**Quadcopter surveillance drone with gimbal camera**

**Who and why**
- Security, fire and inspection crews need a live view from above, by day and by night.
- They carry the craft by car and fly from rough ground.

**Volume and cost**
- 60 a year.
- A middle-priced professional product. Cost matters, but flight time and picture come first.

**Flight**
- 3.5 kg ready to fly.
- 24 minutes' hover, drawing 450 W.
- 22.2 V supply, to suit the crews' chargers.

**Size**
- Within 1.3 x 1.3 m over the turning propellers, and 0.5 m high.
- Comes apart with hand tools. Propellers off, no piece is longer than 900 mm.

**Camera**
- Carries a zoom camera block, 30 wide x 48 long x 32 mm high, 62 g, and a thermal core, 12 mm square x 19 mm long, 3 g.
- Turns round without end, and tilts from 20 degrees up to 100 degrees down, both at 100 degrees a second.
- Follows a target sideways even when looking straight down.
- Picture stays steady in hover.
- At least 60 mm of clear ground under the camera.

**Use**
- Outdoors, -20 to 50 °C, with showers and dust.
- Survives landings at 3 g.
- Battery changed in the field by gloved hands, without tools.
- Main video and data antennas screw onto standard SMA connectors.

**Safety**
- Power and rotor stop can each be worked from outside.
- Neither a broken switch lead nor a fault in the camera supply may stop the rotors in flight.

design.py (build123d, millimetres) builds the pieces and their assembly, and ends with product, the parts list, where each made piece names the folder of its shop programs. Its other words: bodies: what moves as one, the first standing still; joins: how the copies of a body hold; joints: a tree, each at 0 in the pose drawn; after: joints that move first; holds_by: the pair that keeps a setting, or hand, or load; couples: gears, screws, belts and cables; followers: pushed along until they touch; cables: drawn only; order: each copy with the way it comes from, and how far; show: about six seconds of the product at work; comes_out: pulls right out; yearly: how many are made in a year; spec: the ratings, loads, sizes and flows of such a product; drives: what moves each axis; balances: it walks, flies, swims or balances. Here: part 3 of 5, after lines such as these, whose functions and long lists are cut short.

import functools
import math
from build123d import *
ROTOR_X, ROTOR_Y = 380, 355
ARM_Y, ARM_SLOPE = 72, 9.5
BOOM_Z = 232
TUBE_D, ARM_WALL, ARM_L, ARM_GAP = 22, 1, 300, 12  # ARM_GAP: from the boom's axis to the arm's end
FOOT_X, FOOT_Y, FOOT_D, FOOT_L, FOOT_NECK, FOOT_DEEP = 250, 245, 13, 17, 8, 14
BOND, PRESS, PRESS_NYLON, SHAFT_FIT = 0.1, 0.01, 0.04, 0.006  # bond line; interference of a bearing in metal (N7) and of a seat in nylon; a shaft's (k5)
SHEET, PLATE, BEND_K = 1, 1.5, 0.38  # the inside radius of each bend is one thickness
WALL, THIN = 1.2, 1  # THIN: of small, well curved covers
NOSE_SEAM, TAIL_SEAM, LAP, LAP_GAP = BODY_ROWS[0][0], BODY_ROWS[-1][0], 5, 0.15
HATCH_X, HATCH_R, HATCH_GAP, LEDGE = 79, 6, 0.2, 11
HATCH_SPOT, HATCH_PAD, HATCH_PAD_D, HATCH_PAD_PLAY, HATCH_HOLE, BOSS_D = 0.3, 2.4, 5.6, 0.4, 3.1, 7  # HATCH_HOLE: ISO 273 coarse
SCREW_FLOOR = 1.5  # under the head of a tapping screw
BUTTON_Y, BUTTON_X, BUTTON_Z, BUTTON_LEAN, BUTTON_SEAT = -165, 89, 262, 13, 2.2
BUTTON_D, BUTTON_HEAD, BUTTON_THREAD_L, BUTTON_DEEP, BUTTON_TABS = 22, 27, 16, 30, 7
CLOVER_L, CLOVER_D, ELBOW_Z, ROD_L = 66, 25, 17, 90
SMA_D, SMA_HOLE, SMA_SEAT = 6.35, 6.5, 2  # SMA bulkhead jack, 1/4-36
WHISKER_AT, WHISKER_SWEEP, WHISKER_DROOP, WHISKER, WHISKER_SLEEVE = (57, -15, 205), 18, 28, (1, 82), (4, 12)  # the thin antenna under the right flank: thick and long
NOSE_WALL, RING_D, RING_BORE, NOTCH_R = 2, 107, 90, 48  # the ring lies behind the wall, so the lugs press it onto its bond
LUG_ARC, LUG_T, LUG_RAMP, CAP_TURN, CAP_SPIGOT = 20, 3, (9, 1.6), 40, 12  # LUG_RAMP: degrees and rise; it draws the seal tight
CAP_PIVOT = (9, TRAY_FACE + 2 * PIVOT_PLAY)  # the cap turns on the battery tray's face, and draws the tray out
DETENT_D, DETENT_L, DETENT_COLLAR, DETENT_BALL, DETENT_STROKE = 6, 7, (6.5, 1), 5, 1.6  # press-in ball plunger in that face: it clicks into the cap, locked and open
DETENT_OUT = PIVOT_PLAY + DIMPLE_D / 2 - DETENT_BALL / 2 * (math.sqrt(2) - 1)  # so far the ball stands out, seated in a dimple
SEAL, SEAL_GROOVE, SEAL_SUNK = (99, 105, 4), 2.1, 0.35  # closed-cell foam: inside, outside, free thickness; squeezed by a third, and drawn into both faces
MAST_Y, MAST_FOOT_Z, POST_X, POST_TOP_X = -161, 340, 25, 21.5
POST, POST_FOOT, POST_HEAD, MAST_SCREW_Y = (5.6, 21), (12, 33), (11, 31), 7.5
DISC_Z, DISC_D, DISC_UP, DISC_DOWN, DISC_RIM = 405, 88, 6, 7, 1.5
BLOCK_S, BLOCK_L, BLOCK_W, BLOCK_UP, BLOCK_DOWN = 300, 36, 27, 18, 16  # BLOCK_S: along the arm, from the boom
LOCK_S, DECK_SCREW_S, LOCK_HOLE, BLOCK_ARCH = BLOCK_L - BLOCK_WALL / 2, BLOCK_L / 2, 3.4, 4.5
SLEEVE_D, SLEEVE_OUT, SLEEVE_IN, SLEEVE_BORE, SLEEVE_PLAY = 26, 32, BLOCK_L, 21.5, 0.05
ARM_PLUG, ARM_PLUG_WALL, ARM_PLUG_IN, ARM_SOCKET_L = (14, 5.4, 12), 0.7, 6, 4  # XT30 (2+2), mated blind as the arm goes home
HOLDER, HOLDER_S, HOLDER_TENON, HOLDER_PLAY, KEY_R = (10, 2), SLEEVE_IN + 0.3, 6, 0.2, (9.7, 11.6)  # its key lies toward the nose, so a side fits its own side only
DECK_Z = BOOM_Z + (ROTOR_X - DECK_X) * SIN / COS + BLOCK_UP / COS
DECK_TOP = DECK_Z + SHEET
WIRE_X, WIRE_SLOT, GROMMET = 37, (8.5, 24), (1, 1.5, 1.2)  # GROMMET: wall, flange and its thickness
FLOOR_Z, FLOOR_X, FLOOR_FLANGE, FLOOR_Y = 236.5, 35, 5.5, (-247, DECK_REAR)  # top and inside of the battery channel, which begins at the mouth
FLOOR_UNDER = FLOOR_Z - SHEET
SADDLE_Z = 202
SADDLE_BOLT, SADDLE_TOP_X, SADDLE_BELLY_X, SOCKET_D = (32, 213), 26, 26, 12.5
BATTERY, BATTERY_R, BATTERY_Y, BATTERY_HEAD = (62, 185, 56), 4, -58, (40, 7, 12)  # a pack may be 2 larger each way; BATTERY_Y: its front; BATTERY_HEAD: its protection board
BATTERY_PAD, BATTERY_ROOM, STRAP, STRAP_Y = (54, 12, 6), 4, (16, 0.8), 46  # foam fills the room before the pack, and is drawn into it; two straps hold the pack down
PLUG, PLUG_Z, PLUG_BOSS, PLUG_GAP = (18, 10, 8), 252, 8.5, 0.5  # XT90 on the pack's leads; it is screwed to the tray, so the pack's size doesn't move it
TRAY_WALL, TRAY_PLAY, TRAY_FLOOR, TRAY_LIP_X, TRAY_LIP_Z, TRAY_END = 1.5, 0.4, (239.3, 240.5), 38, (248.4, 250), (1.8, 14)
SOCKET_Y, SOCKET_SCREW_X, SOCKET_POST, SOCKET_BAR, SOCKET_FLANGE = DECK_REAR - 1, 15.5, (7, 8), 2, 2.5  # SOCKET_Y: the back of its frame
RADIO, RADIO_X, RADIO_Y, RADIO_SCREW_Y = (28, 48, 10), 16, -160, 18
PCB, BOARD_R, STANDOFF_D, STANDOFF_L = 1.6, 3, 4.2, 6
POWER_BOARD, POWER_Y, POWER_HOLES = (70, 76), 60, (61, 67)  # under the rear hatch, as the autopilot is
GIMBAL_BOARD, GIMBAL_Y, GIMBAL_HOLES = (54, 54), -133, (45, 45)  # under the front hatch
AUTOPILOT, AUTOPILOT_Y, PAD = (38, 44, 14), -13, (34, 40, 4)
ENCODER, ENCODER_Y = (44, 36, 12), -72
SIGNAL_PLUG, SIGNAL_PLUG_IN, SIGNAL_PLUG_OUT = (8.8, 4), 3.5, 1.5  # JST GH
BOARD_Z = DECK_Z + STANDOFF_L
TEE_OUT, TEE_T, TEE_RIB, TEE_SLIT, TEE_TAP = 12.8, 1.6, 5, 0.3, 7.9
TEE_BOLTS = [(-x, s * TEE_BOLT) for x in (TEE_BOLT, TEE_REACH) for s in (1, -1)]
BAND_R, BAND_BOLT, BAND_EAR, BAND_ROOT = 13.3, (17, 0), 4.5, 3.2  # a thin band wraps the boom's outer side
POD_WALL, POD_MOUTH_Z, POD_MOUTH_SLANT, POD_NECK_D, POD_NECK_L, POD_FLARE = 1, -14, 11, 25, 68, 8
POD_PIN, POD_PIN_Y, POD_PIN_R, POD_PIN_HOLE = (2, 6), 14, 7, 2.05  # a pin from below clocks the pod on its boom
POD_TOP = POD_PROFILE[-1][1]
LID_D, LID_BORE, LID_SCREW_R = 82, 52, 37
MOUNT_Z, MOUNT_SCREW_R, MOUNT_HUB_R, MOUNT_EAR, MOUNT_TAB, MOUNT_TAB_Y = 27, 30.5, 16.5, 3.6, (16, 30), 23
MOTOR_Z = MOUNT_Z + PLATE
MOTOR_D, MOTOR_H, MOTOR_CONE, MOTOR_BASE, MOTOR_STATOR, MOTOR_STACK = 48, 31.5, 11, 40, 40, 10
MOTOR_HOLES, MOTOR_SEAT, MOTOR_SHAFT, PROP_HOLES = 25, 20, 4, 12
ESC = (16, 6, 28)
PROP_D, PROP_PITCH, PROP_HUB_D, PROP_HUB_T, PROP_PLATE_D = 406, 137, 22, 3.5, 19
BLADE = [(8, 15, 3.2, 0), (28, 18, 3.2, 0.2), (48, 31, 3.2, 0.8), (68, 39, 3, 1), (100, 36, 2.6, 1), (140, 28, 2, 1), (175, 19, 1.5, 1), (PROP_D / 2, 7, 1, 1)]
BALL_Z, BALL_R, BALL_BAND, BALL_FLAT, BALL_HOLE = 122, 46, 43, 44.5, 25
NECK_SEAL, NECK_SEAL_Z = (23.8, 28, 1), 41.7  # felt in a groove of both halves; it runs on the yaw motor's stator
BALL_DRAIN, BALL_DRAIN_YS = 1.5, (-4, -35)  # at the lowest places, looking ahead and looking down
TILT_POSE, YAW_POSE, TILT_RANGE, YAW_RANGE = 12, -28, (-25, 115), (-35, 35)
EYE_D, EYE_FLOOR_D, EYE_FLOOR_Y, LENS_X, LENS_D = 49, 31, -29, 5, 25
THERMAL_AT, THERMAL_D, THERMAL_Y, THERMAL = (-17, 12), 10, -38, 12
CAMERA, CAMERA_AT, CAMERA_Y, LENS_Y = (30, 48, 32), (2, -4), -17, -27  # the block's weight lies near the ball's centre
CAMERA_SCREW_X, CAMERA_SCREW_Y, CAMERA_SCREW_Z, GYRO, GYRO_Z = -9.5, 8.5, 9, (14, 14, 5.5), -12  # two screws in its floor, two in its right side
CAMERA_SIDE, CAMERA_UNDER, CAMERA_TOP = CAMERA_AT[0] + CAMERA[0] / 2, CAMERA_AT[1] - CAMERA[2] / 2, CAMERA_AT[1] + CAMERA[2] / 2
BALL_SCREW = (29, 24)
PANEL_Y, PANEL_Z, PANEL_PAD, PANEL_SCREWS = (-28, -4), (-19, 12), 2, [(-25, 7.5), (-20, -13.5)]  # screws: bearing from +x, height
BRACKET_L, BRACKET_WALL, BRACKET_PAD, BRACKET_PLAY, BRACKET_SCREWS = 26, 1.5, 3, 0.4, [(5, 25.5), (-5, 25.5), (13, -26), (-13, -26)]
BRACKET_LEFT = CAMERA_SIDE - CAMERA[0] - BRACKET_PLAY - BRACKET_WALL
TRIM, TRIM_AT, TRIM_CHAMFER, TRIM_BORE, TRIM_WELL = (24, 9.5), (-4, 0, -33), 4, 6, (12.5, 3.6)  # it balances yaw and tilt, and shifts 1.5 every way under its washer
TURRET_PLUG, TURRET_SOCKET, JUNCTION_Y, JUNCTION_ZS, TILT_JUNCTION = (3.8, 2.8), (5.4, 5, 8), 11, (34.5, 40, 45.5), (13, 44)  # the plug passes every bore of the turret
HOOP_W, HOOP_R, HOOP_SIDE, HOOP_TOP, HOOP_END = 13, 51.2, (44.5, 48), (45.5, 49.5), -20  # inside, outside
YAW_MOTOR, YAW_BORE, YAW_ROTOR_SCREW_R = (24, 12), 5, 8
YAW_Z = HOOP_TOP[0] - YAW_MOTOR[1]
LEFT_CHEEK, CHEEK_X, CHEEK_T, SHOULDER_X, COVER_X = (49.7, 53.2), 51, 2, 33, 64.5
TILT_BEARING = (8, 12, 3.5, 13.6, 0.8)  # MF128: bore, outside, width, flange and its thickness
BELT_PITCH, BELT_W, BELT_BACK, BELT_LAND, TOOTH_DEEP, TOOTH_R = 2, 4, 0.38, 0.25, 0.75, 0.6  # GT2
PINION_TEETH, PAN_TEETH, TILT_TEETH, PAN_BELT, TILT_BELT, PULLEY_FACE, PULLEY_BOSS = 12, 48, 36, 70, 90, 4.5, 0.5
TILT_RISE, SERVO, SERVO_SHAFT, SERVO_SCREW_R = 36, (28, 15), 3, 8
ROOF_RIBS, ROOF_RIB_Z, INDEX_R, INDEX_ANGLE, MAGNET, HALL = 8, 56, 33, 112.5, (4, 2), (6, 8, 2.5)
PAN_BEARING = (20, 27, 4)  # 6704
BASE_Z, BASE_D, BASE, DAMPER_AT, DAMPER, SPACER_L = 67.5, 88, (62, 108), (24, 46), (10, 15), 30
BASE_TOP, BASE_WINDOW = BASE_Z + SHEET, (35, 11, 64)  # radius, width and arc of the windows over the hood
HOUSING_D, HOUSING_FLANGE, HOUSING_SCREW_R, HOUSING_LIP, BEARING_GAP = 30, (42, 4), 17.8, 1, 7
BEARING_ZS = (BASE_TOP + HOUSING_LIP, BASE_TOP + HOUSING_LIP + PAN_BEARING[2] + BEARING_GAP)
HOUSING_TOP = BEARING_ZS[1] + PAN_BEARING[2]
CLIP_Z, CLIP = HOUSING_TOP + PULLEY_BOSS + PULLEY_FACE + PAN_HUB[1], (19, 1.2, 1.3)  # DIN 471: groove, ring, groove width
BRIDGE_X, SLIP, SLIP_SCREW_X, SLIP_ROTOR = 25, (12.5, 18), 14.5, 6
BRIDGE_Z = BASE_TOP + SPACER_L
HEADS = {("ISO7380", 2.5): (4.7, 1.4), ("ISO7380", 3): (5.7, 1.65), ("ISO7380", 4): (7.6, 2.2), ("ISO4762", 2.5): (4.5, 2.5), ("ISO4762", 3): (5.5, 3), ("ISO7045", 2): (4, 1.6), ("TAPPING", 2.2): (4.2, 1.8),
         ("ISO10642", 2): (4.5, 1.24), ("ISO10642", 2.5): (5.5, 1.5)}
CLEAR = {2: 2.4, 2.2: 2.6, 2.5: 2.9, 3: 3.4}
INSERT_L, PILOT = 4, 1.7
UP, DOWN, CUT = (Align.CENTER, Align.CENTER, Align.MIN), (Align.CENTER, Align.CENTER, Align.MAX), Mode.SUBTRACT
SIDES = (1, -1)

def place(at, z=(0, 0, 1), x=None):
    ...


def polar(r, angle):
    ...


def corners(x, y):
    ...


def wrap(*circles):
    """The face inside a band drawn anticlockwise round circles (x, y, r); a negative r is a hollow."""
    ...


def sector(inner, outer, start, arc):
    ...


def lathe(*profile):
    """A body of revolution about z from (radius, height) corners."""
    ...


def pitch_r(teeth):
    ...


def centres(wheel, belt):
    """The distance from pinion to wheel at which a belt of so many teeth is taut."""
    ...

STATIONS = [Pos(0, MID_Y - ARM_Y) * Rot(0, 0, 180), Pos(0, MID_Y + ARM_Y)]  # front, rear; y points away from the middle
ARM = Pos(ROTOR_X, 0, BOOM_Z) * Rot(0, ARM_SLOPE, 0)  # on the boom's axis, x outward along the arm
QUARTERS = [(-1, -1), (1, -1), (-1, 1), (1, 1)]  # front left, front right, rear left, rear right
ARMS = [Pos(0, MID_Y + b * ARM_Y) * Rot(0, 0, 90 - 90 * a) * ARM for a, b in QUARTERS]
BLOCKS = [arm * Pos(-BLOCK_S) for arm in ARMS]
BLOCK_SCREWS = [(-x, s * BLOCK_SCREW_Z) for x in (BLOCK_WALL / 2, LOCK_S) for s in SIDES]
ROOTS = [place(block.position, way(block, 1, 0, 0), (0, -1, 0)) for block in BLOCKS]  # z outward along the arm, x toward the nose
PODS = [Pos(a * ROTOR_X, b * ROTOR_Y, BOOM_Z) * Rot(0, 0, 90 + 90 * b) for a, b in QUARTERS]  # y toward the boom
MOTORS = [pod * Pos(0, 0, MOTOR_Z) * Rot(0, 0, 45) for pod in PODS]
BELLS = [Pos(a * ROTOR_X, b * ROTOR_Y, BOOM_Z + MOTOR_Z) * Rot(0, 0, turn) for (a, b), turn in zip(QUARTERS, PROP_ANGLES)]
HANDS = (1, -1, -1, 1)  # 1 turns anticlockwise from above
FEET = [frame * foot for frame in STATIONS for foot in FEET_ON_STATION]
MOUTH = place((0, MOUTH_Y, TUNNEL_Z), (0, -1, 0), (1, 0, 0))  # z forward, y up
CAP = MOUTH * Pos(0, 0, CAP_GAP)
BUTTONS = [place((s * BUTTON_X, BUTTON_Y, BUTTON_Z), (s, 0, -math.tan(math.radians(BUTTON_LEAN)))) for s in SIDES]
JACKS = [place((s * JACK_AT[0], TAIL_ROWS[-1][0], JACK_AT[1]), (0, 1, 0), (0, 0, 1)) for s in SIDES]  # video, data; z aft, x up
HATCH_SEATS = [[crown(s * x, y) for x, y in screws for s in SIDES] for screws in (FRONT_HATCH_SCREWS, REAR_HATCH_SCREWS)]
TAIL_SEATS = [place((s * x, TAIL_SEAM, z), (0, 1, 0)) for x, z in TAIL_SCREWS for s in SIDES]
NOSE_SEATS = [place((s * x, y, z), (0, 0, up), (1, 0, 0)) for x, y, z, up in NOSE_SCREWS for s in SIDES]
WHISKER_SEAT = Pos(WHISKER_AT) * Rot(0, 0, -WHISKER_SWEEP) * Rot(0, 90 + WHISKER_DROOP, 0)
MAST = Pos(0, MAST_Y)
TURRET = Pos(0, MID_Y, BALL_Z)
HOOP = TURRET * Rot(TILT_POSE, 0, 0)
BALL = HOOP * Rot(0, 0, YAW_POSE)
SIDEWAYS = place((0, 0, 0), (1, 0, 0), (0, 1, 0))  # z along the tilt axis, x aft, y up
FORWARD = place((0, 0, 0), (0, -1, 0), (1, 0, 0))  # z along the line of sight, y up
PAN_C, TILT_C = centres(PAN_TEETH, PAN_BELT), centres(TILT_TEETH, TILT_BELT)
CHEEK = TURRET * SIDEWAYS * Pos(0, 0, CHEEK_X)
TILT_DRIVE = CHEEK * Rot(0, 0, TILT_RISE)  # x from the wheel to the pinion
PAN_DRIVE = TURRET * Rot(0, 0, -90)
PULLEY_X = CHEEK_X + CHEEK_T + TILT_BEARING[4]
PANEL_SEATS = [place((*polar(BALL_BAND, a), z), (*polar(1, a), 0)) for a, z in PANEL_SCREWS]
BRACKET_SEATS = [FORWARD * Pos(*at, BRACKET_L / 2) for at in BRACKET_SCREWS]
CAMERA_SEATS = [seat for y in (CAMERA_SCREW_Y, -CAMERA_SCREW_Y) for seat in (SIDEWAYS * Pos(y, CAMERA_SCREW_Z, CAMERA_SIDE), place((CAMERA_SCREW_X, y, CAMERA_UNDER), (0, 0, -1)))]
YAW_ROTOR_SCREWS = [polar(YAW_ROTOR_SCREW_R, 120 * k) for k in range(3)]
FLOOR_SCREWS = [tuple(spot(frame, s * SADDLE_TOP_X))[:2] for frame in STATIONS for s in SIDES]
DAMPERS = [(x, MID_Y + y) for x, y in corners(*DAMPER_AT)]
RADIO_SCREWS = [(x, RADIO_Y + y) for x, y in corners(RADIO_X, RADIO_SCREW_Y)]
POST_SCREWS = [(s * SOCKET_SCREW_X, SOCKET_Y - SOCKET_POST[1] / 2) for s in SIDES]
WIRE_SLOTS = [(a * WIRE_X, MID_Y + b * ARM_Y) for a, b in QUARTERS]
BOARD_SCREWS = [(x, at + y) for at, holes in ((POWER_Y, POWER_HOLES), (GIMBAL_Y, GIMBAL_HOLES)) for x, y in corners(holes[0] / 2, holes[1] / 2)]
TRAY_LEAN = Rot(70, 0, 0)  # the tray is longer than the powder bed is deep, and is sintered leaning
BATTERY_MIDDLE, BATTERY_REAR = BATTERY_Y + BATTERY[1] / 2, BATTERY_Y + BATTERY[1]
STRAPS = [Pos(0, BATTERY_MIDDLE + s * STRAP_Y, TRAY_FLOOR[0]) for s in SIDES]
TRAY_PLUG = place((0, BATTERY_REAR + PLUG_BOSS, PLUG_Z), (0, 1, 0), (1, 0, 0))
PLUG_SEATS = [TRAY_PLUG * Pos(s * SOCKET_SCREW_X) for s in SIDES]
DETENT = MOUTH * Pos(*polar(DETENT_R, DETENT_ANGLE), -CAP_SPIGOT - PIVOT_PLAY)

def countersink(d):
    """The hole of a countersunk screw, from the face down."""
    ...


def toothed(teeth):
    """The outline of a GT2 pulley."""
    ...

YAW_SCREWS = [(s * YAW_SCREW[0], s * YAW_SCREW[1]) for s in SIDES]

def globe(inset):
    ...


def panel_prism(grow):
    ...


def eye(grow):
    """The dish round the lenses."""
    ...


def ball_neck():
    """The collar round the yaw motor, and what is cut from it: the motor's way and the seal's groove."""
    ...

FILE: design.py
def make_ball_front():
    thermal, (collar, throat) = FORWARD * Pos(*THERMAL_AT, -THERMAL_Y), ball_neck()
    with BuildPart() as room:
        add(globe(THIN))
        add([collar, eye(THIN), panel_prism(1.5) - globe(2 * THIN + 0.2)], mode=CUT)
        with Locations(*[FORWARD * Pos(*at) for at in corners(*BALL_SCREW)], *BRACKET_SEATS):
            Cylinder(2.6, BALL_R, align=UP, mode=CUT)
        with Locations(*PANEL_SEATS):
            Cylinder(3, 7, align=DOWN, mode=CUT)
        with Locations(thermal):
            Cylinder(THERMAL_D / 2 + 1.7, 11.5, align=DOWN, mode=CUT)
    with BuildPart() as lip:
        add(globe(THIN + LAP_GAP))
        add(globe(2 * THIN), mode=CUT)
        with Locations((0, 1, 0)):
            Box(100, 2, 36, mode=Mode.INTERSECT)
    with BuildPart() as front:
        add(globe(0))
        with Locations(FORWARD):
            add(lathe((0, 28), (EYE_D / 2 + 5.5, 28), (EYE_D / 2 + 2.2, -THERMAL_Y + 0.5), (0, -THERMAL_Y + 0.5)))
        add(eye(0), mode=CUT)
        with Locations(thermal * Pos(0, 0, 1)):
            Cylinder(THERMAL_D / 2 + 1.7, 10, align=DOWN)
        add(room.part, mode=CUT)
        split(bisect_by=Plane.XZ)
        with Locations(*[(s * (BALL_BAND - 1.8), -1, 0) for s in SIDES]):
            Box(2, 2, 30)
        add(lip.part)
        add(throat, mode=CUT)
        with Locations(*[(0, y, -math.sqrt(BALL_R ** 2 - y ** 2)) for y in BALL_DRAIN_YS]):
            Cylinder(BALL_DRAIN / 2, 6, mode=CUT)
        with Locations(FORWARD * Pos(LENS_X, 0, -EYE_FLOOR_Y)):
            Cylinder(LENS_D / 2 + 1 + BOND, 2, mode=CUT)
            Cylinder(LENS_D / 2, 8, mode=CUT)
        with Locations(thermal):
            Cylinder(THERMAL_D / 2 + BOND, 8, align=UP, mode=CUT)
            Cylinder(THERMAL_D / 2 - 0.9, 12, align=DOWN, mode=CUT)
        add(panel_prism(HATCH_GAP) - globe(THIN + HATCH_GAP), mode=CUT)
        with Locations((BALL_BAND, sum(PANEL_Y) / 2, -3)):
            Box(24, 17, 12, mode=CUT)
        with Locations(*[seat * Pos(0, 0, -PANEL_PAD) for seat in PANEL_SEATS]):
            Cylinder(3.2, 3, align=UP, mode=CUT)
            Cylinder(1.5, 6, align=DOWN, mode=CUT)
        with Locations(*[FORWARD * Pos(*at) for at in corners(*BALL_SCREW)], *BRACKET_SEATS):
            Cylinder(PILOT / 2, 7, align=UP, mode=CUT)
    return front.part


def make_ball_rear():
    seats = [place((x, 0, z), (0, 1, 0)) for x, z in corners(*BALL_SCREW)]
    collar, throat = ball_neck()
    with BuildPart() as room:
        add(globe(THIN))
        add(collar, mode=CUT)
        with Locations(*seats):
            Cylinder(3.5, 2 * BALL_R, mode=CUT)
    with BuildPart() as rear:
        add(globe(0))
        add(room.part, mode=CUT)
        split(bisect_by=Plane.XZ, keep=Keep.BOTTOM)
        add(throat, mode=CUT)
        with Locations(*seats):
            Cylinder(CLEAR[2.2] / 2, 6, mode=CUT)
            with Locations((0, 0, SCREW_FLOOR)):
                Cylinder(2.4, BALL_R, align=UP, mode=CUT)
    return rear.part


def make_ball_panel():
    with BuildPart() as panel:
        add(globe(0) & panel_prism(0))
        add(globe(THIN), mode=CUT)
        with Locations(*[seat * Pos(0, 0, -PANEL_PAD) for seat in PANEL_SEATS]):
            Cylinder(2.9, PANEL_PAD - 0.7, align=UP)
        with Locations(*[seat * Pos(0, 0, -0.1) for seat in PANEL_SEATS]):
            add(countersink(2), mode=CUT)
    return panel.part


def make_neck_seal():
    with BuildPart() as seal:
        with BuildSketch():
            Circle(NECK_SEAL[1] / 2)
            Circle(NECK_SEAL[0] / 2, mode=CUT)
        extrude(amount=NECK_SEAL[2])
    return seal.part


def make_camera_bracket():
    """A closed box under the yaw motor, and a sleeve round the camera; the ball's front is screwed to its top and its bottom."""
    wall, neck, half = BRACKET_WALL, YAW_MOTOR[0] / 2, BRACKET_L / 2
    left, right, under, roof, pad = BRACKET_LEFT, CAMERA_SIDE + wall, CAMERA_UNDER - wall, CAMERA_TOP + BRACKET_PLAY, YAW_Z - BRACKET_PAD
    with BuildPart() as bracket:
        with BuildSketch(Plane.XZ):
            Polygon((left, under), (right, under), (right, roof), (neck, YAW_Z), (-neck, YAW_Z), (left, roof), align=None)
            Polygon((left + wall, CAMERA_UNDER), (CAMERA_SIDE, CAMERA_UNDER), (CAMERA_SIDE, roof), (left + wall, roof), align=None, mode=CUT)
        extrude(amount=half, both=True)
        with BuildSketch(Plane.XZ):
            Polygon((left + wall, roof), (CAMERA_SIDE, roof), (neck - 0.7, pad), (1.1 - neck, pad), align=None)
        extrude(amount=half - wall, both=True, mode=CUT)
        with BuildSketch(Plane.XZ.offset(half)):
            add(wrap(*[(x, z, 3) for x, z in BRACKET_SCREWS[:1:-1]], (right - 1, under + 0.5, 0.5), (left + 1, under + 0.5, 0.5)))
        extrude(amount=-wall)
        with Locations(TRIM_AT):
            Cylinder(4.5, under - TRIM_AT[2], align=UP)
            Cylinder(2, 6, align=UP, mode=CUT)
        with Locations((0, 0, YAW_Z)):
            Cylinder(YAW_BORE / 2 + 1, BRACKET_PAD, align=DOWN, mode=CUT)
            with Locations(*YAW_ROTOR_SCREWS):
                Cylinder(CLEAR[2] / 2, BRACKET_PAD, align=DOWN, mode=CUT)
        with Locations(*[(*at, under) for at in YAW_ROTOR_SCREWS]):
            Cylinder(2.4, wall, align=UP, mode=CUT)  # for the driver
        with Locations(*CAMERA_SEATS):
            Cylinder(CLEAR[2] / 2, wall, align=UP, mode=CUT)
        with Locations(*BRACKET_SEATS):
            Cylinder(CLEAR[2.2] / 2, wall, align=DOWN, mode=CUT)
        with BuildSketch(Plane.XZ.offset(-half)):  # for the driver and the camera's lead
            with Locations((0, BRACKET_SCREWS[0][1])):
                SlotCenterToCenter(2 * BRACKET_SCREWS[0][0], 5.5)
        extrude(amount=wall, mode=CUT)
        with Locations(place((0, 0, BRACKET_SCREWS[0][1] - 2), (-1, 0, 0))):
            Cylinder(3, -left, align=UP, mode=CUT)  # for the leads of gyro and thermal camera
    return bracket.part


def make_trim_weight():
    """From its seat outward."""
    (d, high), (well, deep) = TRIM, TRIM_WELL
    return lathe((TRIM_BORE / 2, 0), (d / 2, 0), (d / 2, high - TRIM_CHAMFER), (d / 2 - TRIM_CHAMFER, high), (well / 2, high), (well / 2, high - deep), (TRIM_BORE / 2, high - deep))


# ================================================================ bought pieces
def make_screw(kind, d, length):
    across, high = HEADS[kind, d]
    r, head = d / 2, across / 2
    crest = {"ISO7380": [(r, 0), (head, 0), (head, 0.25), (0.8 * head, 0.6 * high), (0.45 * head, high)], "ISO4762": [(r, 0), (head, 0), (head, high - 0.3), (head - 0.3, high)],
             "ISO10642": [(r, -high), (head, 0)]}.get(kind, [(r, 0), (head, 0), (head, 0.55 * high), (0.65 * head, high)])
    with BuildPart() as screw:
        add(lathe((0, -length), (0.78 * r, -length), (r, 0.3 - length), *crest, (0, crest[-1][1])))
        with BuildSketch(Plane.XY.offset(crest[-1][1])):
            if kind in ("ISO7045", "TAPPING"):
                Rectangle(d, 0.5)
                Rectangle(0.5, d)
            else:
                RegularPolygon(0.32 * d, 6, major_radius=False)
        extrude(amount=-0.6 * high, mode=CUT)
    return screw.part


def make_set_screw(d, length):
    with BuildPart() as screw:
        add(lathe((0, -length), (0.38 * d, -length), (d / 2, 0.3 - length), (d / 2, 0), (0, 0)))
        with BuildSketch():
            RegularPolygon(d / 4, 6, major_radius=False)
        extrude(amount=-1.5, mode=CUT)
    return screw.part


def make_hexagon(flats, bore, high):
    with BuildPart() as nut:
        with BuildSketch():
            RegularPolygon(flats / 2, 6, major_radius=False)
            Circle(bore / 2, mode=CUT)
        extrude(amount=high)
    return nut.part


def make_tube(outside, bore, low, high):
    return lathe((bore / 2, low), (outside / 2, low), (outside / 2, high), (bore / 2, high))


def make_module(size, holes=(), sockets=(), d=2.5, deep=5, plug=SIGNAL_PLUG):
    """A cased unit standing on z = 0, with any tapped holes in that face."""
    with BuildPart() as case:
        with BuildSketch():
            RectangleRounded(*size[:2], 2)
        extrude(amount=size[2])
        chamfer(case.edges().group_by(Axis.Z)[-1], 0.8)
        for at in holes:
            with Locations(at):
                Cylinder(d / 2, deep, align=UP, mode=CUT)
        for mouth in sockets:
            add(mouth * make_plug(plug, -PRESS_NYLON), mode=CUT)
    return case.part


def make_plug(section, grow=0.0):
    """From the socket's mouth outward; a rib keys it."""
    with BuildPart() as plug:
        with BuildSketch(Plane.XY.offset(-SIGNAL_PLUG_IN)):
            Rectangle(*[size + grow for size in section])
            with Locations((section[0] / 5, -section[1] / 2)):
                Rectangle(1, 1.2)
        extrude(amount=SIGNAL_PLUG_IN + SIGNAL_PLUG_OUT)
    return plug.part


def make_turret_socket():
    with BuildPart() as socket:
        Box(*TURRET_SOCKET, align=DOWN)
        add(make_plug(TURRET_PLUG, -PRESS_NYLON), mode=CUT)
    return socket.part


def make_arm_plug():
    """Along z."""
    wide, thick, long = ARM_PLUG
    with BuildPart() as plug:
        for inset, deep, mode in ((0, long, Mode.ADD), (2 * ARM_PLUG_WALL, ARM_PLUG_IN, CUT)):
            with BuildSketch(Plane.XY.offset(-SLEEVE_IN)):
                SlotOverall(wide - inset, thick - inset)
            extrude(amount=deep, mode=mode)
    return plug.part


def make_arm_socket():
    wide, thick, _ = ARM_PLUG
    with BuildPart() as socket:
        for inset, long in ((0, -ARM_SOCKET_L), (2 * ARM_PLUG_WALL + BOND, ARM_PLUG_IN)):
            with BuildSketch(Plane.XY.offset(-HOLDER_S)):
                SlotOverall(wide - inset, thick - inset)
            extrude(amount=long)
        chamfer(socket.edges().group_by(Axis.Z)[-1], 0.7)
    return socket.part


def make_detent_body():
    """A rolled lip keeps ball and spring."""
    r, body, (collar, thick) = DETENT_BALL / 2, DETENT_D / 2, DETENT_COLLAR
    lip, bore = math.sqrt(r ** 2 - (r - DETENT_STROKE - 0.2) ** 2), r + 0.05
    return lathe((0, -DETENT_BALL), (bore, -DETENT_BALL), (bore, -0.2), (lip, -0.2), (lip, 0), (collar / 2, 0), (collar / 2, -thick), (body, -thick),
                 (body, 0.5 - DETENT_L), (body - 0.5, -DETENT_L), (0, -DETENT_L))


def make_detent_ball():
    with BuildPart() as ball:
        with Locations((0, 0, DETENT_OUT - DETENT_BALL / 2)):
            Sphere(DETENT_BALL / 2)
    return ball.part


def make_motor_base():
    with BuildPart() as base:
        with BuildSketch():
            Circle(MOTOR_BASE / 2)
            with PolarLocations(MOTOR_BASE / 2, 4, 45):
                Circle(MOTOR_BASE * 0.17, mode=CUT)
            with PolarLocations(MOTOR_HOLES / 2, 4):
                Circle(1.5, mode=CUT)
        extrude(amount=4)
        Cylinder(8, 22, align=UP)  # bearing tube
        Cylinder(4.05, 22, align=UP, mode=CUT)
    return base.part


def make_motor_windings():
    with BuildPart() as stator:
        with Locations((0, 0, 12.5)):
            Cylinder(MOTOR_STATOR / 2, MOTOR_STACK)
            Cylinder(MOTOR_STATOR / 2 - 1, MOTOR_STACK + 5)
            Cylinder(8, MOTOR_H, mode=CUT)
            with PolarLocations(MOTOR_STATOR * 0.42, 12):
                Box(12, 1.6, MOTOR_H, mode=CUT)
    return stator.part


def make_motor_bell():
    r, magnets, skirt = MOTOR_D / 2, MOTOR_STATOR / 2 + 0.25, MOTOR_H - MOTOR_CONE
    with BuildPart() as bell:
        add(lathe((0, 0.5), (4, 0.5), (4, 23), (MOTOR_SEAT / 2 - 1, 23), (MOTOR_SEAT / 2, MOTOR_H - 4), (magnets, skirt), (magnets, 4.5), (r, 4.5), (r, skirt + 1),
                  (MOTOR_SEAT / 2 + 2.5, MOTOR_H - 1.5), (MOTOR_SEAT / 2, MOTOR_H), (MOTOR_SHAFT / 2, MOTOR_H), (MOTOR_SHAFT / 2, MOTOR_H + 5), (0, MOTOR_H + 5)))
        with BuildSketch(Plane.XY.offset(skirt - 1)):
            add([sector(MOTOR_SEAT / 2 + 2.8, magnets + 0.8, 60 * k + 9, 42) for k in range(6)])  # air windows between six spokes
        extrude(amount=MOTOR_CONE + 1, dir=(0, 0, 1), mode=CUT)
        with Locations(*[(s * PROP_HOLES / 2, 0, MOTOR_H) for s in SIDES]):
            Cylinder(1.5, 6.5, align=DOWN, mode=CUT)
    return bell.part


def make_propeller(hand):
    """16 x 5.4 inch; hand 1 lifts when it turns anticlockwise."""
    rings = []
    for r, chord, thick, share in BLADE:
        camber = [(0.5, 0), (0.42, 0.38), (0.2, 0.58), (-0.15, 0.48), (-0.42, 0.22), (-0.5, 0), (-0.42, -0.14), (-0.15, -0.26), (0.2, -0.36), (0.42, -0.3)]
        ring = Edge.make_spline([(r, hand * u * chord, v * thick / 0.94) for u, v in camber], periodic=True, parameters=list(range(len(camber) + 1)))
        rings.append(Wire([ring]).rotate(Axis.X, hand * share * math.degrees(math.atan(PROP_PITCH / (2 * math.pi * r)))))
    blade = Pos(0, 0, PROP_HUB_T / 2 - 0.3) * Solid.make_loft(rings)
    with BuildPart() as propeller:
        Cylinder(PROP_HUB_D / 2, PROP_HUB_T, align=UP)
        with PolarLocations(0, 2):
            add(blade)
        Cylinder(MOTOR_SHAFT / 2 + 0.02, 20, mode=CUT)
        with GridLocations(PROP_HOLES, 0, 2, 1):
            Cylinder(1.6, 20, mode=CUT)
    return propeller.part


def make_battery():
    with BuildPart() as pack:
        Box(*BATTERY, align=(Align.CENTER, Align.MIN, Align.MIN))
        fillet(pack.edges().filter_by(Axis.Y), BATTERY_R)
        with Locations((0, BATTERY[1], BATTERY[2] - 2)):
            Box(*BATTERY_HEAD, align=(Align.CENTER, Align.MIN, Align.MAX))
    return pack.part


def make_battery_plug():
    """XT90 panel plug: its flange bears on z = 0, and its leads leave behind it."""
    with BuildPart() as plug:
        with BuildSketch():
            SlotOverall(2 * SOCKET_SCREW_X + 8, PLUG[2] + 4)
            with GridLocations(2 * SOCKET_SCREW_X, 0, 2, 1):
                Circle(CLEAR[3] / 2, mode=CUT)
        extrude(amount=SOCKET_FLANGE)
        Box(PLUG[0], PLUG[2], SOCKET_FLANGE + PLUG_GAP + PLUG[1], align=UP)
        chamfer(plug.edges().group_by(Axis.Z)[-1], 0.8)
        Box(PLUG[0], PLUG[2] - 1, PLUG_BOSS - TRAY_END[0] - 0.4, align=DOWN)
    return plug.part


def make_battery_strap():
    """Round the pack and the tray's floor, from the floor's underside."""
    half, high = BATTERY[0] / 2, BATTERY[2] + TRAY_FLOOR[1] - TRAY_FLOOR[0]
    right = [(half - 0.3, 0.3, 0.3), (half - BATTERY_R, high - BATTERY_R, BATTERY_R)]
    inside = [*right, *[(-x, z, r) for x, z, r in right[::-1]]]
    with BuildPart() as strap:
        with BuildSketch(Plane.XZ):
            add(wrap(*[(x, z, r + STRAP[1]) for x, z, r in inside]))
            add(wrap(*inside), mode=CUT)
        extrude(amount=STRAP[0] / 2, both=True)
    return strap.part


def make_battery_socket():
    """XT90 panel socket: its flange bears on z = 0, and the plug comes from +z. Tray and frame give enough that the cap seats first."""
    mouth = SOCKET_Y - BATTERY_REAR - PLUG_BOSS - SOCKET_FLANGE - PLUG_GAP
    with BuildPart() as socket:
        with BuildSketch():
            SlotOverall(2 * SOCKET_SCREW_X + 8, PLUG[2] + 6)
            with GridLocations(2 * SOCKET_SCREW_X, 0, 2, 1):
                Circle(2.1, mode=CUT)
        extrude(amount=-SOCKET_FLANGE)
        with Locations((0, 0, -SOCKET_FLANGE - 2)):
            Box(PLUG[0] + 4, PLUG[2] + 4, mouth + SOCKET_FLANGE + 2, align=UP)
        with Locations((0, 0, mouth)):
            Box(PLUG[0] + 0.4, PLUG[2] + 0.4, PLUG[1], align=DOWN, mode=CUT)
        chamfer(socket.faces().sort_by(Axis.Z)[-1].inner_wires()[0].edges(), 1)
    return socket.part


def make_button():
    r, head = BUTTON_D / 2, BUTTON_HEAD / 2
    with BuildPart() as button:
        add(lathe((0, -BUTTON_DEEP), (r - 1.5, -BUTTON_DEEP), (r - 1.5, -BUTTON_THREAD_L), (r, -BUTTON_THREAD_L), (r, 0), (head, 0), (head, 1.2), (head - 1, 2), (9.5, 2), (9.5, 1.2), (9, 1.2),
                  (9, 1.8), (0, 2.4)))
        with Locations((0, 0, -BUTTON_DEEP)), GridLocations(0, 6, 1, 2):
            Box(2.8, 0.8, BUTTON_TABS, align=DOWN)
    return button.part


def make_antenna_jack():
    with BuildPart() as jack:
        add(lathe((0, -9), (2, -9), (2, -SMA_SEAT), (SMA_D / 2, -SMA_SEAT), (SMA_D / 2, 8), (0, 8)))
        with BuildSketch(Plane.XY.offset(-SMA_SEAT)):
            RegularPolygon(4, 6, major_radius=False)
        extrude(amount=-2)
    return jack.part


def make_antenna_elbow():
    with BuildPart() as elbow:
        with Locations((0, 0, 3)):
            add(make_hexagon(8, SMA_D, 5))
        with Locations((0, 0, 8)):
            Cylinder(3.5, ELBOW_Z - 8, align=UP)
        with Locations((0, 0, ELBOW_Z)):
            Box(7.5, 7.5, 7.5)
        with Locations(Pos(0, 0, ELBOW_Z) * Rot(0, 90, 0)):
            add(lathe((0, 0), (3, 0), (3, 8), (4.2, 8), (4.2, 16), (2.8, 17), (2.8, 22), (0, 22)))
    return elbow.part


def make_clover_stalk():
    return lathe((0, 22), (3, 22), (3, 30), (3.6, 30), (3.6, 51), (3, 51), (3, CLOVER_L - 2), (0, CLOVER_L - 2))


def make_clover_lobes():
    with BuildPart() as lobes:
        with Locations((0, 0, CLOVER_L - 2)):
            Cylinder(2.2, 6, align=UP)
        for k in range(3):
            with Locations(Pos(0, 0, CLOVER_L) * Rot(0, 0, 120 * k) * Pos(CLOVER_D / 4 + 1, 0, 2) * Rot(50, 0, 0)):
                Torus(CLOVER_D / 4, 0.5)
    return lobes.part


def make_rod_antenna():
    with BuildPart() as antenna:
        add(lathe((SMA_D / 2, 2.5), (5.2, 2.5), (5.2, 12), (0, 12), (0, 8), (SMA_D / 2, 8)))
        with Locations(Pos(0, 0, 13) * Rot(0, 90, 0)):
            add(lathe((0, -5), (4.7, -5), (4.4, 25), (2, ROD_L - 12), (1.2, ROD_L - 11), (0, ROD_L - 11)))
    return antenna.part


def make_whisker_sleeve():
    r, long, wire = WHISKER_SLEEVE[0] / 2, WHISKER_SLEEVE[1], (WHISKER[0] + BOND) / 2
    return lathe((0, -long / 2), (r, -long / 2), (r, long - 2), (r / 2, long), (wire, long), (wire, 0), (0, 0))


def make_bearing_ring(size, outer):
    bore, outside, wide = size[:3]
    race = (outside - bore) / 6
    if not outer:
        r = bore / 2
        return lathe((r + 0.15, 0), (r + race, 0), (r + race, wide), (r + 0.15, wide), (r, wide - 0.15), (r, 0.15))
    shield, inner, r = bore / 2 + race + 0.05, outside / 2 - race, outside / 2
    rim = [(r, wide - size[4]), (size[3] / 2, wide - size[4]), (size[3] / 2, wide)] if len(size) > 3 else [(r, wide)]
    return lathe((shield, 0.3), (inner, 0.3), (inner, 0), (r - 0.15, 0), (r, 0.15), *rim, (inner, wide), (inner, wide - 0.3), (shield, wide - 0.3))


def make_circlip():
    with BuildPart() as clip:
        with BuildSketch():
            with Locations((0, 0.5)):
                Circle(CLIP[0] / 2 + 2.1)
            with Locations(*[(s * 3.8, -CLIP[0] / 2 - 1.4) for s in SIDES]):
                Circle(2)
                Circle(1, mode=CUT)
            Circle(CLIP[0] / 2, mode=CUT)
            Rectangle(3.4, 16, align=(Align.CENTER, Align.MAX), mode=CUT)
        extrude(amount=CLIP[1])
    return clip.part


def make_gimbal_stator():
    with BuildPart() as stator:
        add(lathe((SERVO_SHAFT / 2 + 0.03, 0), (SERVO[0] / 2, 0), (SERVO[0] / 2, 4), (4, 4), (4, 5), (11, 5), (11, 13), (SERVO_SHAFT / 2 + 0.03, 13)))
        with GridLocations(0, 2 * SERVO_SCREW_R, 1, 2):
            Cylinder(1, 4, align=UP, mode=CUT)
    return stator.part


PINION_L = 2 * PULLEY_BOSS + PULLEY_FACE + 3.5


def make_gimbal_rotor(low, high):
    """The bell and its shaft, which runs from low to high and has a flat at the end that stands out."""
    r = SERVO_SHAFT / 2
    with BuildPart() as rotor:
        add(lathe((0, 13.4), (11.25, 13.4), (11.25, 4.4), (SERVO[0] / 2, 4.4), (SERVO[0] / 2, SERVO[1]), (0, SERVO[1])))
        with Locations((0, 0, low)):
            Cylinder(r, high - low, align=UP)
        with Locations((r + 0.7, 0, low if low < 0 else high)):
            Box(2, 4, 8, mode=CUT)
    return rotor.part


def make_pinion():
    top = 2 * PULLEY_BOSS + PULLEY_FACE
    with BuildPart() as pinion:
        extrude(Pos(0, 0, PULLEY_BOSS) * toothed(PINION_TEETH), PULLEY_FACE)
        with Locations((0, 0, 0), (0, 0, top - PULLEY_BOSS)):
            Cylinder(5, PULLEY_BOSS, align=UP)
        with Locations((0, 0, top)):
            Cylinder(4.2, PINION_L - top, align=UP)
        Cylinder(SERVO_SHAFT / 2, 3 * PINION_L, mode=CUT)
        with Locations(place((0, 0, PINION_L - 1.75), (1, 0, 0))):
            Cylinder(1, 5, align=UP, mode=CUT)
    return pinion.part


def make_belt(wheel_teeth, teeth, turn):
    """Round the wheel at the origin, which stands turned by so many degrees, and the pinion on +x."""
    big, small, c = pitch_r(wheel_teeth), pitch_r(PINION_TEETH), centres(wheel_teeth, teeth)
    path = wrap((0, 0, big), (c, 0, small)).outer_wire()
    start = path.param_at_point((-big, 0, 0)) * path.length + math.radians(turn) * big

    def point(s, depth):
        t = (start + s) / path.length % 1
        along = path.tangent_at(t)
        return path.position_at(t) + Vector(-along.Y, along.X) * (BELT_LAND + depth)
    tooth = [(-0.56, 0), (-0.45, 0.45), (-0.2, 0.68), (0.2, 0.68), (0.45, 0.45), (0.56, 0)]
    inside = Wire.make_polygon([point(k * BELT_PITCH + u, depth) for k in range(teeth) for u, depth in tooth])
    with BuildPart() as belt:
        extrude(Face(wrap((0, 0, big + BELT_BACK), (c, 0, small + BELT_BACK)).outer_wire(), [inside]), BELT_W, dir=(0, 0, 1))
    return belt.part


def make_damper():
    d, high = DAMPER
    return lathe((1.5, 0), (d / 2, 0), (d / 2, high), (1.5, high), (1.5, high + 5), (0, high + 5), (0, 4), (1.5, 4))


def make_slip_ring_stator():
    with BuildPart() as stator:
        with BuildSketch():
            add(wrap((SLIP_SCREW_X, 0, 3), (0, 0.5, 7.5), (-SLIP_SCREW_X, 0, 3), (0, -0.5, 7.5)))
            with GridLocations(2 * SLIP_SCREW_X, 0, 2, 1):
                Circle(1, mode=CUT)
        extrude(amount=3)
        with Locations((0, 0, -SLIP[1])):
            Cylinder(SLIP[0] / 2, SLIP[1] + 7, align=UP)
            Cylinder(SLIP_ROTOR / 2 + 0.05, SLIP[1], align=UP, mode=CUT)
    return stator.part


def make_yaw_stator():
    d, high = YAW_MOTOR
    with BuildPart() as stator:
        add(lathe((YAW_BORE / 2, 0), (7.5, 0), (7.5, -1), (d / 2, -1), (d / 2, -4), (9, -4), (9, -8), (YAW_BORE / 2, -8)))
        with Locations(*YAW_SCREWS):
            Cylinder(1, 5, align=DOWN, mode=CUT)
    return stator.part


def make_yaw_rotor():
    d, high = YAW_MOTOR
    with BuildPart() as rotor:
        add(lathe((YAW_BORE / 2, 0), (d / 2, 0), (d / 2, high - 4.3), (9.1, high - 4.3), (9.1, high - 8.1), (YAW_BORE / 2, high - 8.1)))
        with Locations(*YAW_ROTOR_SCREWS):
            Cylinder(1, 3.6, align=UP, mode=CUT)
    return rotor.part

ZOOM_MOUTH, THERMAL_MOUTH, GYRO_MOUTH = Pos(CAMERA_AT[0], 22, CAMERA_TOP), Pos(-2, 0, -19.5) * Rot(180, 0, 0), place((0, GYRO[1] / 2, GYRO[2] / 2), (0, 1, 0), (-1, 0, 0))


def make_zoom_camera():
    with BuildPart() as camera:
        with Locations((CAMERA_AT[0], CAMERA_Y, CAMERA_AT[1])):
            Box(*CAMERA, align=(Align.CENTER, Align.MIN, Align.CENTER))
        with Locations(FORWARD * Pos(LENS_X, 0, -LENS_Y)):
            r = LENS_D / 2 - 1
            add(lathe((0, LENS_Y - CAMERA_Y), (r, LENS_Y - CAMERA_Y), (r, 0), (r - 1.5, 0), (r - 2, -0.6), (7, -0.6), (6.5, -1.8), (4, -1), (0, -0.6)))
        with Locations(*CAMERA_SEATS):
            Cylinder(1, 4.5, align=DOWN, mode=CUT)
        add(ZOOM_MOUTH * make_plug(TURRET_PLUG, -PRESS_NYLON), mode=CUT)
    return camera.part


def make_thermal_camera():
    with BuildPart() as core:
        with Locations((0, 0, -0.3)):
            Cylinder(THERMAL_D / 2 - 1, 11.2, align=DOWN)
        with Locations((0, 0, -11.5)):
            Box(THERMAL, THERMAL, 8, align=DOWN)
        add(THERMAL_MOUTH * make_plug(TURRET_PLUG, -PRESS_NYLON), mode=CUT)
    return core.part


def make_grommet():
    wall, flange, thick = GROMMET
    with BuildPart() as grommet:
        for z, high, grow in ((-thick, thick, flange), (0, SHEET, 0), (SHEET, thick, flange)):
            with BuildSketch(Plane.XY.offset(z)):
                SlotOverall(WIRE_SLOT[1] + 2 * grow, WIRE_SLOT[0] + 2 * grow, rotation=90)
                SlotOverall(WIRE_SLOT[1] - 2 * wall, WIRE_SLOT[0] - 2 * wall, rotation=90, mode=CUT)
            extrude(amount=high)
    return grommet.part


def make_dowel(d, length, chamfer):
    return lathe((0, 0), (d / 2 - chamfer, 0), (d / 2, chamfer), (d / 2, length - chamfer), (d / 2 - chamfer, length), (0, length))


# ================================================================ where each copy sits
def each(frames, *offsets):
    return [frame * offset for frame in frames for offset in offsets]


def around(r, count, start, z):
    return [Pos(*polar(r, start + k * 360 / count), z) for k in range(count)]


FLIP, UPRIGHT = Rot(180, 0, 0), Rot(90, 0, 0)
FACE_Y = BLOCK_W / 2 + SHEET
PULLEY_Z = PULLEY_X - CHEEK_X
TILT_TURN = TILT_POSE - TILT_RISE
PAN_PINION = PAN_DRIVE * Pos(PAN_C, 0, HOUSING_TOP)
TILT_PINION = TILT_DRIVE * Pos(TILT_C, 0, PULLEY_Z) * Rot(0, 0, TILT_TURN * TILT_TEETH / PINION_TEETH)
PIVOT = HOOP * SIDEWAYS * Rot(0, 0, 180)  # the wheel's set screw faces the pinion, where the belt doesn't run
PAN_WHEEL, TILT_WHEEL = PAN_DRIVE * Pos(0, 0, HOUSING_TOP), PIVOT * Pos(0, 0, PULLEY_X)
BELT_Z = PULLEY_BOSS + (PULLEY_FACE - BELT_W) / 2
CLOVER = JACKS[0]
CAP_PIN = MOUTH * Pos(0, 0, -CAP_SPIGOT - CAP_PIVOT[1]) * FLIP
SOCKET = place((0, SOCKET_Y, PLUG_Z), (0, -1, 0), (1, 0, 0))
INDEX = TURRET * Pos(*polar(INDEX_R, INDEX_ANGLE))
IDLER = HOOP * SIDEWAYS * FLIP * Pos(0, 0, HOOP_SIDE[1])
ARM_ENDS = each(ARMS, Pos(-ARM_GAP) * Rot(0, -90, 0))
SLIP_RING = TURRET * Pos(0, 0, BRIDGE_Z + SHEET)
BEARING_SEATS = [CHEEK * Pos(0, 0, PULLEY_Z - TILT_BEARING[2]), TURRET * SIDEWAYS * FLIP * Pos(0, 0, LEFT_CHEEK[1] + TILT_BEARING[4] - TILT_BEARING[2])]
ESC_Y = ESC[1] - MOUNT_TAB_Y - PLATE
HATCH_PLACES = [*HATCH_SEATS[0], *HATCH_SEATS[1]]
SADDLE_TOPS = [Pos(*at, FLOOR_UNDER) for at in FLOOR_SCREWS]
SADDLE_BELLIES = each(STATIONS, *[Pos(s * SADDLE_BELLY_X, 0, SADDLE_Z) * FLIP for s in SIDES])
SADDLE_BOLTS = each(STATIONS, *[place((s * SADDLE_BOLT[0], FACE_Y, SADDLE_BOLT[1]), (0, 1, 0)) for s in SIDES])
PILOT_FRONT, PILOT_REAR, PILOT_TOP = AUTOPILOT_Y - AUTOPILOT[1] / 2, AUTOPILOT_Y + AUTOPILOT[1] / 2, DECK_TOP + PAD[2] + AUTOPILOT[2]
RADIO_Z, RADIO_SIDE = FLOOR_UNDER - RADIO[2], RADIO_X + RADIO[0] / 2
# each signal socket: its unit, its mouth and the way it faces
SOCKETS = {**{f"rotor {k + 1}": ("Autopilot", (a * AUTOPILOT[0] / 2, AUTOPILOT_Y + 6 * b, 320), (a, 0, 0)) for k, (a, b) in enumerate(QUARTERS)},
           "supply": ("Autopilot", (0, PILOT_REAR, 322), (0, 1, 0)), "gimbal": ("Autopilot", (-6, PILOT_FRONT, 322), (0, -1, 0)),
           "telemetry": ("Autopilot", (-13, PILOT_FRONT + 7, PILOT_TOP), (0, 0, 1)), "satellite": ("Autopilot", (13, PILOT_FRONT + 7, PILOT_TOP), (0, 0, 1)),
           "video supply": ("Video processor", (-11, ENCODER_Y + 8, DECK_TOP + ENCODER[2]), (0, 0, 1)),
           **{name: ("Video processor", (ENCODER[0] / 2, ENCODER_Y + y, 314), (1, 0, 0)) for name, y in (("thermal in", 11), ("video in", 0), ("video out", -11))},
           "payload": ("Autopilot", (8, PILOT_FRONT, 315), (0, -1, 0)), "video control": ("Video processor", (8, ENCODER_Y + ENCODER[1] / 2, 315), (0, 1, 0)),
           **{name: (name, (s * RADIO_SIDE, RADIO_Y + 14, RADIO_Z + 5), (s, 0, 0)) for name, s in (("Video radio", 1), ("Data radio", -1))}}
MOUTHS = {name: place(at, out, (-out[1], out[0], 0) if out[2] == 0 else (1, 0, 0)) for name, (_, at, out) in SOCKETS.items()}
GYRO_SEAT, THERMAL_SEAT = BALL * place((BRACKET_LEFT, 0, GYRO_Z), (-1, 0, 0), (0, -1, 0)), BALL * FORWARD * Pos(*THERMAL_AT, -THERMAL_Y)
# the slip ring's leads end in four sockets: the tilt motor's inside the yoke; those of yaw motor, zoom camera, and gyro with thermal camera under the belt cover
JUNCTIONS = [TURRET * place((CHEEK_X - 1.5 - TURRET_SOCKET[1] / 2, *TILT_JUNCTION), (0, 1, 0), (0, 0, 1)),
             *[CHEEK * place((JUNCTION_Y, z, CHEEK_T + TURRET_SOCKET[1] / 2), (-1, 0, 0), (0, 1, 0)) for z in JUNCTION_ZS]]
BALL_MOUTHS = {"Zoom camera": BALL * ZOOM_MOUTH, "Gyro": GYRO_SEAT * GYRO_MOUTH, "Thermal camera": THERMAL_SEAT * THERMAL_MOUTH}
TRIM_SEAT = BALL * Pos(TRIM_AT) * FLIP

AT = {
    "Main shell": [Pos()], "Nose shell": [Pos()], "Tail cap": [Pos()], "Front hatch": [Pos()], "Rear hatch": [Pos()],
    "Tail screw": each(TAIL_SEATS, Pos(0, 0, SCREW_FLOOR)), "Nose screw": each(NOSE_SEATS, Pos(0, 0, SCREW_FLOOR)), "Front hatch gasket": [Pos()], "Rear hatch gasket": [Pos()],
    "Hatch insert": each(HATCH_PLACES, Pos(0, 0, -HATCH_PAD)), "Hatch screw": each(HATCH_PLACES, Pos(0, 0, -HATCH_SPOT)),
    "Nose ring": [MOUTH * Pos(0, 0, -NOSE_WALL - PLATE)], "Nose cap": [CAP], "Cap seal": [CAP * Pos(0, 0, SEAL_GROOVE - SEAL[2] + SEAL_SUNK)],
    "Cap insert": [CAP_PIN], "Cap washer": [CAP_PIN], "Cap screw": [CAP_PIN * Pos(0, 0, 1)],
    "Mast": [MAST], "Mast lid": [MAST * Pos(0, 0, DISC_Z)], "Satellite receiver": [MAST * Pos(0, 0, DISC_Z - DISC_DOWN + 2.5)],
    "Mast screw": [MAST * Pos(*at, MAST_FOOT_Z - 1.5) * FLIP for at in corners(POST_X, MAST_SCREW_Y)],
    "Power button": BUTTONS[:1], "Motor stop button": BUTTONS[1:], "Button nut": each(BUTTONS, Pos(0, 0, -BUTTON_SEAT - 3)),
    "Antenna jack": JACKS, "Jack nut": JACKS, "Antenna elbow": [CLOVER], "Rod antenna": JACKS[1:],
    "Clover antenna stalk": [CLOVER * Pos(0, 0, ELBOW_Z) * Rot(0, 90, 0)], "Clover antenna lobes": [CLOVER * Pos(0, 0, ELBOW_Z) * Rot(0, 90, 0)],
    "Whisker sleeve": [WHISKER_SEAT], "Whisker wire": [WHISKER_SEAT],
    # inner frame
    "Bulkhead": each(STATIONS, Pos(0, SHEET - FACE_Y) * UPRIGHT, Pos(0, FACE_Y) * UPRIGHT), "Root block": BLOCKS, "Leg saddle": STATIONS,
    "Bulkhead screw": each(BLOCKS, *[place((x, s * FACE_Y, z), (0, s, 0)) for s in SIDES for x, z in BLOCK_SCREWS]),
    "Saddle bolt": SADDLE_BOLTS, "Saddle nut": each(SADDLE_BOLTS, Pos(0, 0, -2 * FACE_Y) * FLIP),
    "Saddle insert": [*SADDLE_TOPS, *SADDLE_BELLIES], "Belly screw": each(SADDLE_BELLIES, Pos(0, 0, 2)),
    "Lower deck": [Pos(0, 0, FLOOR_UNDER)], "Lower deck screw": [Pos(*at, FLOOR_Z) for at in FLOOR_SCREWS + DAMPERS],
    "Video radio": [Pos(RADIO_X, RADIO_Y, FLOOR_UNDER) * FLIP], "Data radio": [Pos(-RADIO_X, RADIO_Y, FLOOR_UNDER) * FLIP],
    "Radio screw": [Pos(*at, FLOOR_Z) for at in RADIO_SCREWS],
    "Upper deck": [Pos(0, 0, DECK_Z)], "Upper deck screw": each(BLOCKS, Pos(-DECK_SCREW_S, 0, BLOCK_UP + SHEET)),
    "Board standoff": [Pos(*at, DECK_Z) for at in BOARD_SCREWS], "Board screw": [Pos(*at, BOARD_Z + PCB) for at in BOARD_SCREWS],
    "Power board": [Pos(0, POWER_Y, BOARD_Z)], "Gimbal board": [Pos(0, GIMBAL_Y, BOARD_Z)],
    "Autopilot pad": [Pos(0, AUTOPILOT_Y, DECK_TOP)], "Autopilot": [Pos(0, AUTOPILOT_Y, DECK_TOP + PAD[2])],
    "Video processor": [Pos(0, ENCODER_Y, DECK_TOP)], "Grommet": [Pos(*at, DECK_Z) for at in WIRE_SLOTS],
    "Signal plug": list(MOUTHS.values()),
    "Socket frame": [Pos()], "Post screw": [*[Pos(*at, FLOOR_UNDER) * FLIP for at in POST_SCREWS], *[Pos(*at, DECK_TOP) for at in POST_SCREWS]],
    "Socket insert": [SOCKET * Pos(s * SOCKET_SCREW_X) * FLIP for s in SIDES], "Socket holder": ROOTS, "Arm socket": ROOTS,
    "Battery socket": [SOCKET], "Socket screw": [SOCKET * Pos(s * SOCKET_SCREW_X, 0, -SOCKET_FLANGE) * FLIP for s in SIDES],
    "Battery tray": [TRAY_LEAN.inverse()], "Battery": [Pos(0, BATTERY_Y, TRAY_FLOOR[1])], "Battery strap": STRAPS, "Detent body": [DETENT], "Detent ball": [DETENT],
    "Battery pad": [place((0, BATTERY_Y - BATTERY_ROOM, TRAY_FLOOR[1] + BATTERY_PAD[1] / 2), (0, 1, 0), (1, 0, 0))],
    "Battery plug": [TRAY_PLUG], "Tray insert": PLUG_SEATS, "Plug screw": each(PLUG_SEATS, Pos(0, 0, SOCKET_FLANGE)),
    # legs, arms and pods
    "Leg": each(FEET, Pos(0, 0, FOOT_L - FOOT_DEEP)), "Foot": FEET,
    "Root sleeve": ROOTS, "Plug holder": ROOTS, "Arm plug": ROOTS, "Arm tube": ARM_ENDS, "Wire bush": ARM_ENDS, "Arm lock screw": each(BLOCKS, Pos(-LOCK_S, 0, BLOCK_UP)),
    "Boom": [Pos(-ROTOR_X, 0, BOOM_Z) * Rot(0, 180 - ARM_SLOPE, 0), ARM],
    "Upper tee jaw": ARMS, "Lower tee jaw": each(ARMS, FLIP), "Clamp screw": each(ARMS, *[FLIP * Pos(*at, TEE_OUT) for at in TEE_BOLTS]),
    "Band screw": each(ARMS, FLIP * Pos(*BAND_BOLT, BAND_EAR)), "Pod pin": each(PODS, Pos(0, POD_PIN_Y, -POD_PIN_R) * FLIP),
    "Pod": PODS, "Pod lid": each(PODS, Pos(0, 0, POD_TOP - POD_WALL)), "Lid screw": each(PODS, *around(LID_SCREW_R, 4, 45, POD_TOP)),
    "Pod insert": each(PODS, *around(MOUNT_SCREW_R, 4, 45, MOUNT_Z)), "Motor plate": each(PODS, Pos(0, 0, MOUNT_Z)),
    "Motor plate screw": each(PODS, *around(MOUNT_SCREW_R, 4, 45, MOTOR_Z)),
    "Speed controller": each(PODS, place((0, ESC_Y - ESC[1], MOUNT_Z - 3 - ESC[2] / 2), (0, 1, 0), (1, 0, 0))),
    "Motor base": MOTORS, "Motor windings": MOTORS, "Motor bell": BELLS,
    "Motor screw": each(MOTORS, *[at * FLIP for at in around(MOTOR_HOLES / 2, 4, 0, -PLATE)]),
    "Propeller anticlockwise": [bell * Pos(0, 0, MOTOR_H) for bell, hand in zip(BELLS, HANDS) if hand > 0],
    "Propeller clockwise": [bell * Pos(0, 0, MOTOR_H) for bell, hand in zip(BELLS, HANDS) if hand < 0],
    "Propeller plate": each(BELLS, Pos(0, 0, MOTOR_H + PROP_HUB_T)),
    "Propeller screw": each(BELLS, *around(PROP_HOLES / 2, 2, 0, MOTOR_H + PROP_HUB_T + PLATE)),
    # turret: the part that stands still
    "Spacer": [*[Pos(*at, FLOOR_UNDER - SPACER_L) for at in DAMPERS], *[TURRET * Pos(s * BRIDGE_X, 0, BASE_TOP) for s in SIDES]],
    "Damper": [Pos(*at, BALL_Z + BASE_TOP) for at in DAMPERS], "Damper screw": [Pos(*at, BALL_Z + BASE_Z) * FLIP for at in DAMPERS],
    "Turret plate": [TURRET * Pos(0, 0, BASE_Z)], "Pan housing": [TURRET * Pos(0, 0, BASE_TOP)],
    "Housing screw": [TURRET * at * FLIP for at in around(HOUSING_SCREW_R, 3, 90, BASE_Z)],
    "Pan bearing outer": [TURRET * Pos(0, 0, z) for z in BEARING_ZS], "Pan bearing inner": [TURRET * Pos(0, 0, z) for z in BEARING_ZS],
    **{name: [TURRET * Pos(0, 0, BEARING_ZS[0] + PAN_BEARING[2])] for name in ("Bearing spacer", "Spindle spacer")},
    "Pan motor stator": [PAN_DRIVE * Pos(PAN_C, 0, BASE_TOP)], "Pan motor rotor": [PAN_DRIVE * Pos(PAN_C, 0, BASE_TOP)],
    "Gimbal motor screw": [*[PAN_DRIVE * Pos(PAN_C, s * SERVO_SCREW_R, BASE_Z) * FLIP for s in SIDES]],
    "Pinion": [PAN_PINION, TILT_PINION],
    "Pinion set screw": each([PAN_PINION, TILT_PINION], place((SERVO_SHAFT / 2 - 0.3 + 3, 0, PINION_L - 1.75), (1, 0, 0))),
    "Pan belt": [PAN_WHEEL * Pos(0, 0, BELT_Z)], "Slip ring bridge": [TURRET * Pos(0, 0, BRIDGE_Z)],
    "Bridge screw": [*[TURRET * Pos(s * BRIDGE_X, 0, BASE_Z) * FLIP for s in SIDES], *[SLIP_RING * Pos(s * BRIDGE_X) for s in SIDES]],
    "Slip ring stator": [SLIP_RING], "Slip ring rotor": [SLIP_RING], "Index switch": [INDEX * Pos(0, 0, BASE_TOP)],
